**Hand-over after the visit to a diagnostics laboratory group**

They want a disposable strip of eight 0.2 mL PCR tubes in one row, each with its own attached flat cap. They run genetic tests in thermal cyclers. They need 5 million strips a year and will pay about 6 cents a strip, bulk packed.

**What it must fit**
- 96-well blocks, racks and eight-channel pipettes: 9.00 mm pitch, 63.00 ±0.25 mm between end tubes.
- Block wells with a 17° included cone. Mouths run from 5.6 mm (shallowest well 10 mm) to 6.4 mm (shallowest 13 mm). The tube must touch the well's side, not its floor.
- Tube length, tip to rim: 20.5 to 21.5 mm.
- Shut strips stand in neighbouring rows, also 9 mm apart.
- A flat heated lid presses on the shut caps. Some cyclers read light through them and need a clear view 2.5 mm across over each tube.

**What users do**
- Reactions are 10 to 100 µL, but 200 µL must fit under a shut cap.
- They open and shut any one cap without touching its neighbours. Closing by thumb, and opening by one finger, should each take no more than 15 N.
- They carry a filled, shut strip by one end, and spin it at up to 10,000 × g in a rotor with matching seats.

**What it goes through**
- Blocks change temperature by about 4 °C a second, and the liquid should follow closely.
- Vapour reaches about 1 bar inside the hot tube. No more than 5% of a 50 µL sample may be lost in 35 cycles.
- One autoclave run at 121 °C for 20 minutes, caps open, before use. Storage at -80 °C after.
- The outside is wiped with ethanol and bleach. Nothing may leach into the sample, and the strip must arrive free of DNA and enzymes.

They throw the strip away after one run, so price matters as much as the seal.

The designer's answer:

## What the brief comes down to

Three demands pull against each other. The wall must be thin for heat, the cap must seal against vapour yet yield to a finger, and everything must fit a 9 mm grid. The load cases are:

- **Vapour:** 1 bar on a 5.4 mm bore pushes the cap up with 0.1 N/mm² × 22.9 mm² = 2.3 N, with the plastic hot.
- **Spin:** 200 µL stands about 14.2 mm above the tip. At 10,000 × g the wall is loaded most about 3.3 mm up, where 10.9 mm of liquid press with 1.07 MPa.
- **Carrying:** seven filled tubes hang from the first bridge.
- **Thumb and finger:** up to 15 N each.

At 6 cents there is no room for a second material, a gasket or an assembly step. I therefore look for one piece from one shot.

## One plastic for wall, window and hinge

| Option | For | Against |
|---|---|---|
| Polycarbonate | Very clear, stiff | Cracks when folded as a thin hinge |
| High-density polyethylene | Folds well | Cloudy; too soft at 121 °C |
| Clear medical polypropylene (PP) | Folds, bears 121 °C, ethanol and bleach | Less clear than polycarbonate; brittle when frozen |

PP wins. Its lower clarity is met by thinning the cap where the light passes.

## Getting caps past each other on a 9 mm grid

The direction in which the caps fold decides the layout.

| Strap direction | Result |
|---|---|
| Along the row | The open cap lies on the next tube |
| Straight across the row | Shut, the hinge starts 4.65 mm from the tube's axis and the next row's tab reaches 5.8 mm towards it: 10.45 mm in a 9 mm space |
| Slanted, 56° to the row | Hinges and tabs fall into the gaps between wells |

The slant has a lower limit. Each cap swings in its own plane, and these planes lie 9 × sin 56° = 7.46 mm apart. A 7.0 mm cap beside a 7.3 mm rim needs 7.15 mm, so 0.31 mm is left. Below about 53° they would touch. With shut strips in neighbouring rows, a tab clears the next row's rim by about 0.6 mm in plan.

## A cone that seats on its side

The cone has the wells' own 17°. It is straight up to 8.9 mm above the tip; run on, it would be 6.0 mm across at 11 mm. It enters a 5.6 mm mouth by 9.65 mm and a 6.4 mm mouth by 12.3 mm. In the shallowest wells the tip stays 0.35 and 0.68 mm off the floor.

The cone's wall is 0.25 mm at the bottom and 0.28 mm near the top. With PP's diffusivity of about 0.1 mm²/s, heat takes roughly 0.25²/0.1 = 0.6 s to cross it, and 0.8 s at the top. Spinning does not forbid so thin a wall: 1.07 MPa × 1.59 mm / 0.25 mm gives about 7 MPa, against a yield near 30 MPa.

The tip is 0.5 mm thick, because the mould's gate tears off there. Heat needs about 2.5 s through that spot. A 20 mm radius blends the cone into the barrel, whose wall is 0.28 mm.

Under the shut plug, the cone holds about 0.115 mL and the barrel π × 2.655² × 8.1 = 0.179 mL, together 0.29 mL.

## A hinge that folds into a loop

The hinge lies halfway between tube and plug, which are 12 mm apart, so a half turn brings the plug over the mouth. Between rim and cap plate there are 12 - 3.65 - 3.5 = 4.85 mm. The 2.7 mm web and its two 0.6 mm round ramps take 3.9 mm of that.

With the web's upper face level with the rim's top, its ends would lie only 0.55 mm apart when shut, and a half loop that tight means 0.25 / 0.55 = 45% strain. I put the web at the rim's underside instead. Shut, its two ends then lie 1.45 mm apart:

- strain is 0.25 / 1.45 = 17%, which PP takes by yielding at the first fold;
- the half loop uses π × 1.45 / 2 = 2.28 mm of the 2.7 mm, leaving 0.42 mm of slack.

The plug needs that slack. Its widest point sweeps 9.05 mm from the hinge, just inside the mouth's far edge at 9.10 mm. The lead-in then pushes the cap about 0.3 mm towards the hinge, by estimate, until it is centred.

## Sealing at a bead, holding behind a ring

A plain tapered plug would seal, but vapour could work it loose. A soft gasket needs a second material. I use a hollow skirt with a rounded bead near its free end:

- The bead is 5.51 mm across in a 5.40 mm bore, a squeeze of 0.11 mm.
- A retaining ring of 5.30 mm sits just above the seated bead. It has a long ramp going in and a 45° catch coming out.
- The cap plate lands on the rim and stops the travel.
- The skirt is 0.25 to 0.3 mm thick, so it gives under a thumb.

Bead and bore are each held to ±0.04 mm. At the worst, 0.03 mm of squeeze remains.

The tab reaches 5.8 mm from the cap's centre for the finger. The window is 3.0 mm across and 0.4 mm thick, and is sunk 0.1 mm to keep it from scratches.

## Bridges that hold but still flex

Each bridge is 1.3 mm wide and 0.45 mm thick, so that each cone can find its own well. Seven tubes with 200 µL in each weigh about 2.3 g and act 32 mm out: 0.72 N mm on a section modulus of 0.044 mm³, or 16 MPa. PP yields near 30 MPa.

## One shot, and what it asks of the shape

Five million a year pays for a hardened multi-cavity tool, and moulding the caps open removes all assembly.

| Feature of the one piece | Material | Process | What it asks |
|---|---|---|---|
| Tubes | PP medical | Injection moulding, core pins in cavities | 0.6° draft on the barrels; the ring must spring off the core: 0.10 / 5.30 = 1.9% |
| Straps and hinges | Same shot | Filled from the tube's side | No weld line in the web; round ramps |
| Caps and plugs | Same shot | Plug outside in a bush, inside on a pin that draws first | The skirt can then spring inward: the bead's undercut is 0.255 / 5.51 = 4.6% |

All tool movements are along the tubes. A pin gate on each tip's 0.65 mm flat feeds the melt evenly round the core and leaves no scar on seal or window. A stripper plate pushes rims, straps and caps together, so no hinge is pulled.

## From mould to bag

Nothing is bought and nothing is joined. The strip is moulded, parted from its runner as the mould opens, stripped off the cores, inspected for short shots and flash, sampled for cap force and evaporation, and bagged with its caps open, all in a clean room.

## Check against the brief

| Target | Verdict |
|---|---|
| 9.00 mm pitch, 63.00 ±0.25 mm | Met as drawn; shrinkage to be tested on first shots |
| Bears on the well's side | Met; tip at least 0.35 mm clear |
| Tube length 20.5 to 21.5 mm | Met, 20.8 mm |
| Shut strips in neighbouring rows | Met, about 0.6 mm clear |
| Flat caps, 2.5 mm view | Met, 3.0 mm; optical quality to be tested |
| 200 µL under the cap | Met, 0.29 mL |
| Caps pass their neighbours | Met within the strip, 0.31 mm; missed with a strip standing behind, as a fully opened cap would come down on it |
| Closing, 15 N at most | Not shown; estimate 10 N, 7 to 14 N with friction. The widest bead in the narrowest bore bites 0.29 mm on the ring instead of 0.21 mm, which could make 14 N about 19 N. Before release the skirt must be made to give more easily, and the catch's hold worked out again |
| Opening, 15 N at most | To be tested; estimate 9 N |
| Carried by one end | To be tested; 16 MPa against 30, but melt from two tubes meets in each bridge. It will droop |
| Spin at 10,000 × g | Tube wall met, 7 MPa against 30; whole strip to be tested |
| Liquid follows the block | To be tested; the tip is the slow spot |
| 1 bar, 5% loss | To be tested; the catch should hold about 6 N hot against 2.3 N, and the lid helps |
| 121 °C, -80 °C | Within PP's range for one autoclave run and for storage; to be tested |
| Ethanol, bleach, clean sample | PP suits both; cleanliness to be tested by batch, and leaching on the chosen grade |
| 6 cents | Not costed; one material, one shot and no assembly serve it, but tool, machine time, inspection and bags have yet to be priced |

Weak spots, still open:

- **Cap force:** 9 N is low for a snap cap. More squeeze or a higher ring would also make closing harder.
- **Frozen hinges:** caps must not be worked at -80 °C. The laboratories have still to be asked whether they can thaw strips first.
- **Narrow stop:** plate and rim meet on a flat ring only about 0.14 mm wide, which a hard-pressing lid may mark. We need the lid's force from the laboratories, to set against the strength of hot PP; a smaller round on the plate's edge would widen the ring.
- **Packing through the web:** the 1.0 mm cap plate shrinks more than the skirt, but lies 2.15 mm from the bead.

I don't accept the miss with open caps: they reach about 15 mm behind the row, over the next strip and onto the rims of the one after. Before release the hinge must be made to hold an open cap upright, unless the laboratories agree to keep two rows free behind any strip they open. Upright, the cap's disc would start 2.5 mm above the hinge, about 1.6 mm over the next strip's shut caps. What has to be worked out, on trial mouldings, is a web or a pair of side bands that gives the cap a resting place near 90°, still lets it fold shut, and keeps its hold once the first fold has stretched the PP. The model doesn't have such a hinge yet.

design.py (build123d, millimetres) builds the pieces and their assembly, and ends with product, the parts list, where each made piece names the folder of its shop programs. Its other words: bodies: what moves as one, the first standing still; holds_by: the pair that keeps a setting, or hand, or load; flexible: thin and springy; stops: copies that meet at the end of a range; order: each copy with the way it comes from, and how far; show: about six seconds of the product at work; stands: false if it is held, hung or bolted down; limbs: a latch, tab or flap that bends as part of its piece; yearly: how many are made in a year; spec: the ratings, loads, sizes and flows of such a product; tolerances: datums, sizes and fits that matter, by piece.

FILE: design.py
"""Strip of eight 0.2 mL PCR tubes, each with a flat cap on a slanted living hinge: one PP moulding."""
from math import cos, radians, sin, tan

from build123d import *


# Row: standard "pitch 9"
tubes = 8
pitch = 9
bridge_w = 1.3
bridge_t = 0.45

# Tube: standard "tube 0.2", whose cone (6.0 across at 11 above the tip) bears in a thermal cycler's well before the tip does
height = 20.8
barrel_d = 6.0
draft = 0.6  # of barrel and plug, inside and out
cone_h = 10.3  # to where cone and barrel would meet
cone_angle = 17  # included
shoulder_blend = 20
tip_r = 1.2  # round a small flat for the gate
wall = 0.25  # of the cone
tip_t = 0.5  # thicker, where the gate tears off
rim_d = 7.3
rim_t = 0.7
mouth_d = 6.2
lead_in = 0.6
throat_d = 5.55  # foot of the lead-in, just clear of the bead
bore_d = 5.4  # where the cap's bead seats
ring_h = 0.05  # retaining ring: a long, easy ramp going in, a steep catch coming out
ring_lift = 0.1  # its crest over the bead's, so that the catch holds the cap down on the rim
catch_angle = 45  # of the ring's underside and the bead's back
edge_r = 0.2
root_r = 0.15

slant = 56  # to the row
reach = 12  # tube axis to plug axis
strap_w = 2.1
strap_t = 0.45
web_t = 0.25  # living hinge
web_l = 2.7  # shut, a half loop of 2.3, and slack that lets the plug shift 0.4 into the mouth
ramp_l = 0.6
back_swing = 101.5  # bent back, until the tab meets the cone

# Cap
cap_d = 7.0
cap_t = 1.0
tab_reach = 5.8
tab_angle = 50  # between its flanks
tab_r = 0.6  # at the corners of its blunt end
window_d = 3.0
window_sink = 0.1  # under the cap's top, out of the way of scratches
window_t = 0.4
plug_h = 2.4
plug_d = 5.3  # at its root
plug_root_r = 0.3
skirt_t = 0.25  # under the bead
lip_bore = 4.9  # flared behind the bead, which keeps it supple
nose_h = 0.25  # from the lip to the bead's crest
nose_angle = 25
lip_r = 0.1  # of lip, crest and mouth
squeeze = 0.11  # of the bead in the bore, on the diameter
seal_band = 0.04  # either way on bead and bore; made in one shot they shrink alike, and the squeeze strays less

taper = tan(radians(draft))
catch = tan(radians(catch_angle))
deck = height - rim_t  # underside of rims, bridges, straps and caps
cap_face = deck + cap_t  # lands on the rim
plug_top = cap_face + plug_h
bead_d = bore_d + squeeze
bead_z = plug_top - nose_h
seat = height - plug_h + nose_h  # level of the bead in a closed tube
ring_z = seat + ring_lift
hinge = reach / 2
hinge_z = (height + cap_face) / 2
row = Vector(1, 0).rotate(Axis.Z, -slant)  # in the piece, the straps run along +X
places = [row * pitch * (i - (tubes - 1) / 2) for i in range(tubes)]


def bore(z, proud=0):
    """Radius and level of a point on the tube's drafted bore."""
    return bore_d / 2 + (z - seat) * taper - proud, z


def tube():
    """Blunt round tip, cone, barrel and rim; inside, a lead-in, the retaining ring and the bore that the cap seals in."""
    half = radians(cone_angle / 2)
    shoulder = (barrel_d / 2 - (deck - cone_h) * taper, cone_h)
    tip = (shoulder[0] - cone_h * tan(half), 0)
    well = (tip[0] + tip_t * tan(half) - wall / cos(half), tip_t)
    with BuildPart() as part:
        with BuildSketch(Plane.XZ) as section:
            with BuildLine():
                ramp = TangentArc(bore(ring_z, ring_h), (throat_d / 2, height - lead_in), tangent=(taper, 1))
                Polyline(ramp @ 0, bore(ring_z - ring_h / catch), bore(cone_h), well, (0, tip_t), (0, 0), tip, shoulder,
                         (barrel_d / 2, deck), (rim_d / 2, deck), (rim_d / 2, height), (mouth_d / 2, height), ramp @ 1)
            make_face()
            for corner, radius in ((tip, tip_r), (well, tip_r), (shoulder, shoulder_blend), (bore(cone_h), shoulder_blend),
                                   ((barrel_d / 2, deck), root_r), ((mouth_d / 2, height), lip_r), (ramp @ 1, root_r)):
                fillet(section.vertices().sort_by_distance(corner)[0], radius)
            fillet(section.vertices().group_by(Axis.X)[-1], edge_r)
        revolve(axis=Axis.Z)
    return part.part


def strap():
    """From the rim to the cap, with the hinge's web halfway; round ramps run into the web without a notch."""
    with BuildPart() as part:
        with BuildSketch(Plane.XZ):
            with BuildLine():
                ramp = TangentArc((hinge - web_l / 2, deck + web_t), (hinge - web_l / 2 - ramp_l, deck + strap_t), tangent=(-1, 0))
                Polyline((hinge, deck), (barrel_d / 2, deck), (barrel_d / 2, deck + strap_t), ramp @ 1)
                Line(ramp @ 0, (hinge, deck + web_t))
                mirror(about=Plane.YZ.offset(hinge))
            make_face()
        extrude(amount=strap_w / 2, both=True)
    return part.part


def plate():
    """The cap's flat lid round the plug. Its thumb tab, along +X, tapers to a broad, gently arched end."""
    with BuildPart() as part:
        with BuildSketch(Plane.XY.offset(deck)) as outline:
            with BuildLine():
                back = CenterArc((0, 0), cap_d / 2, 90 - tab_angle / 2, 180 + tab_angle)
                Polyline(back @ 0, (cap_d / 2 / sin(radians(tab_angle / 2)), 0), back @ 1)
            make_face()
            Circle(tab_reach, mode=Mode.INTERSECT)
            fillet(outline.vertices().filter_by(lambda corner: corner.X > cap_d / 2 and abs(corner.Y) > tab_r), tab_r)
        extrude(amount=cap_t)
        fillet(part.edges().filter_by(Plane.XY), edge_r)
        with Locations((0, 0, cap_face)):
            Hole(plug_d / 2)
    return part.part


def plug():
    """Hollow skirt, pointing up: a tapered nose, the sealing bead and its steep back. The window is sunk in its floor."""
    sunk = deck + window_sink
    floor = sunk + window_t
    neck_r = plug_d / 2 - (bead_z - cap_face) * taper
    floor_r = neck_r - skirt_t - (bead_z - floor) * taper
    with BuildPart() as part:
        with BuildSketch(Plane.XZ) as section:
            with BuildLine():
                crest = CenterArc((bead_d / 2 - lip_r, bead_z), lip_r, -catch_angle, catch_angle + nose_angle)
                back, nose = crest @ 0, crest @ 1
                neck_z = back.Y - (back.X - neck_r) / catch
                Polyline(nose, (nose.X - (plug_top - nose.Y) * tan(radians(nose_angle)), plug_top), (lip_bore / 2, plug_top),
                         (neck_r - skirt_t, neck_z), (floor_r, floor), (0, floor), (0, sunk), (window_d / 2, sunk),
                         (window_d / 2 + window_sink, deck), (mouth_d / 2, deck), (mouth_d / 2, cap_face),
                         (plug_d / 2, cap_face), (neck_r, neck_z), back)
            make_face()
            fillet(section.vertices().group_by(Axis.Y)[-1], lip_r)
            for corner, radius in ((plug_d / 2, cap_face), plug_root_r), ((floor_r, floor), root_r):
                fillet(section.vertices().sort_by_distance(corner)[0], radius)
        revolve(axis=Axis.Z)
    return part.part


def make_strip():
    capped_tube = [tube(), strap(), Pos(reach, 0) * plate(), Pos(reach, 0) * plug()]
    with BuildPart() as strip:
        with Locations(*places):
            add(capped_tube)
        with BuildSketch(Plane.XY.offset(deck)):
            with Locations(*[p + row * pitch / 2 for p in places[:-1]]):
                Rectangle(pitch - barrel_d, bridge_w, rotation=-slant)
        extrude(amount=bridge_t)
    return strip.part


if __name__ == "__main__":
    assembly = Compound(children=[
        Location((0, 0, 0), (0, 0, slant)) * make_strip(),  # Strip-1
    ])


def placed(point):
    """A point or direction of the piece, in the product's frame."""
    return Vector(point).rotate(Axis.Z, slant)


caps = [f"cap {well}" for well in "ABCDEFGH"[:tubes]]  # by the rows of a 96-well block
margin = 0.1  # round each cap's box
dip = 11  # into rack or block
first = places[0]
barrel = placed(first + (0, 0, (cone_h + deck) / 2))
cap_top = placed(first + (reach, 0, deck))
tab_tip = placed(first + (reach + tab_reach, 0, cap_face))
seal = [caps[0], "Strip-1"]  # the bead against ring and bore

product = {
    "name": "8-tube PCR strip, 0.2 mL, with attached flat caps",
    "yearly": 5000000,
    "pieces": {"Strip": {"folder": "strip", "material": "PP medical", "finish": "clear", "flexible": True}},
    "bodies": {"strip": ["Strip-1"]},
    # Shut, the bead behind the ring holds a cap against 30 N straight out; against hot vapour the cycler's lid holds it too.
    "limbs": [{"name": cap, "of": "Strip-1",
               "box": [p + (hinge, -cap_d / 2 - margin, deck - margin),
                       p + (reach + tab_reach + margin, cap_d / 2 + margin, plug_top + margin)],
               "at": placed(p + (hinge, 0, hinge_z)), "axis": placed((0, -1, 0)), "range": [-back_swing, 180],
               "holds_by": [cap, "Strip-1"]} for cap, p in zip(caps, places)],
    "stops": [{"joint": cap, "at": end, "between": [cap, "Strip-1"]} for cap in caps for end in (-back_swing, 180)],
    "order": [{"put": ["Strip-1"]}],
    "show": [*({"move": {cap: 180}, "seconds": 0.6} for cap in caps), {"move": dict.fromkeys(caps, 0), "seconds": 1.2}],
    "stands": False,
    "tolerances": {"Strip": {"datums": [first + (0, (rim_d + mouth_d) / 4, height), first + (bore_d / 2, 0, seat)],
                             "features": [{"at": first + (bore_d / 2, 0, seat), "size": [-seal_band, seal_band]},
                                          {"at": first + (reach + bead_d / 2, 0, bead_z), "size": [-seal_band, seal_band]}]}},
    "spec": {
        "mates": [["Strip-1", "tube 0.2"], ["Strip-1", "pitch 9"]],
        "wetted": ["Strip-1"], "meets": ["water", "ethanol", "bleach", "autoclave"],
        "range_c": [-80, 121],  # autoclaved with the caps open; the hinges are not worked frozen
        "bar": 1,  # under the cycler's lid
        "rcf": 10000, "grams": 1,
        "acts": [
            {"act": "stand in rack", "mate": "tube 0.2 hole", "from": 0, "to": dip, "grip": "Strip-1", "at": barrel,
             "by": ["bridges flexing as the cones find their holes"], "curve": [[0, 0], [dip - 1, 0.1], [dip, 0.5]], "source": "estimated"},
            {"act": "fold cap over", "joint": caps[0], "from": 0, "to": 160, "grip": caps[0], "at": cap_top, "hold": "Strip-1",
             "by": [caps[0]], "curve": [[0, 0], [90, 0.2], [160, 0.3]], "source": "worked"},
            {"act": "snap cap close", "joint": caps[0], "from": 160, "to": 180, "grip": caps[0], "at": cap_top, "hold": "Strip-1",
             "by": [seal], "curve": [[160, 0.3], [166, 2], [173, 9], [176, 10], [178.5, 8], [179.5, -3], [180, 10]], "source": "worked"},
            {"act": "seat in block", "mate": "tube 0.2 hole", "from": 0, "to": dip, "grip": "Strip-1", "at": barrel,
             "by": ["cones wedging in the wells"], "curve": [[0, 0], [dip - 0.5, 0.1], [dip, 1]], "source": "estimated"},
            {"act": "tube from hole", "mate": "tube 0.2 hole", "from": 0, "to": dip, "grip": "Strip-1", "at": barrel,
             "by": ["cones stuck in the wells by the heated lid"], "curve": [[0, 0], [0.1, 3], [0.5, 0.1], [dip, 0.01]], "source": "estimated"},
            {"act": "snap cap open", "joint": caps[0], "from": 180, "to": 160, "grip": caps[0], "at": tab_tip, "hold": "Strip-1",
             "by": [seal], "curve": [[180, 0], [178, 6], [176, 9.2], [174, 3], [168, 1.5], [160, -0.15]], "source": "worked"},
            {"act": "swing cap back", "joint": caps[0], "from": 160, "to": 0, "grip": caps[0], "at": tab_tip, "hold": "Strip-1",
             "by": [caps[0]], "curve": [[160, -0.15], [90, -0.1], [20, 0], [0, 0.05]], "source": "worked"},
        ],
    },
}
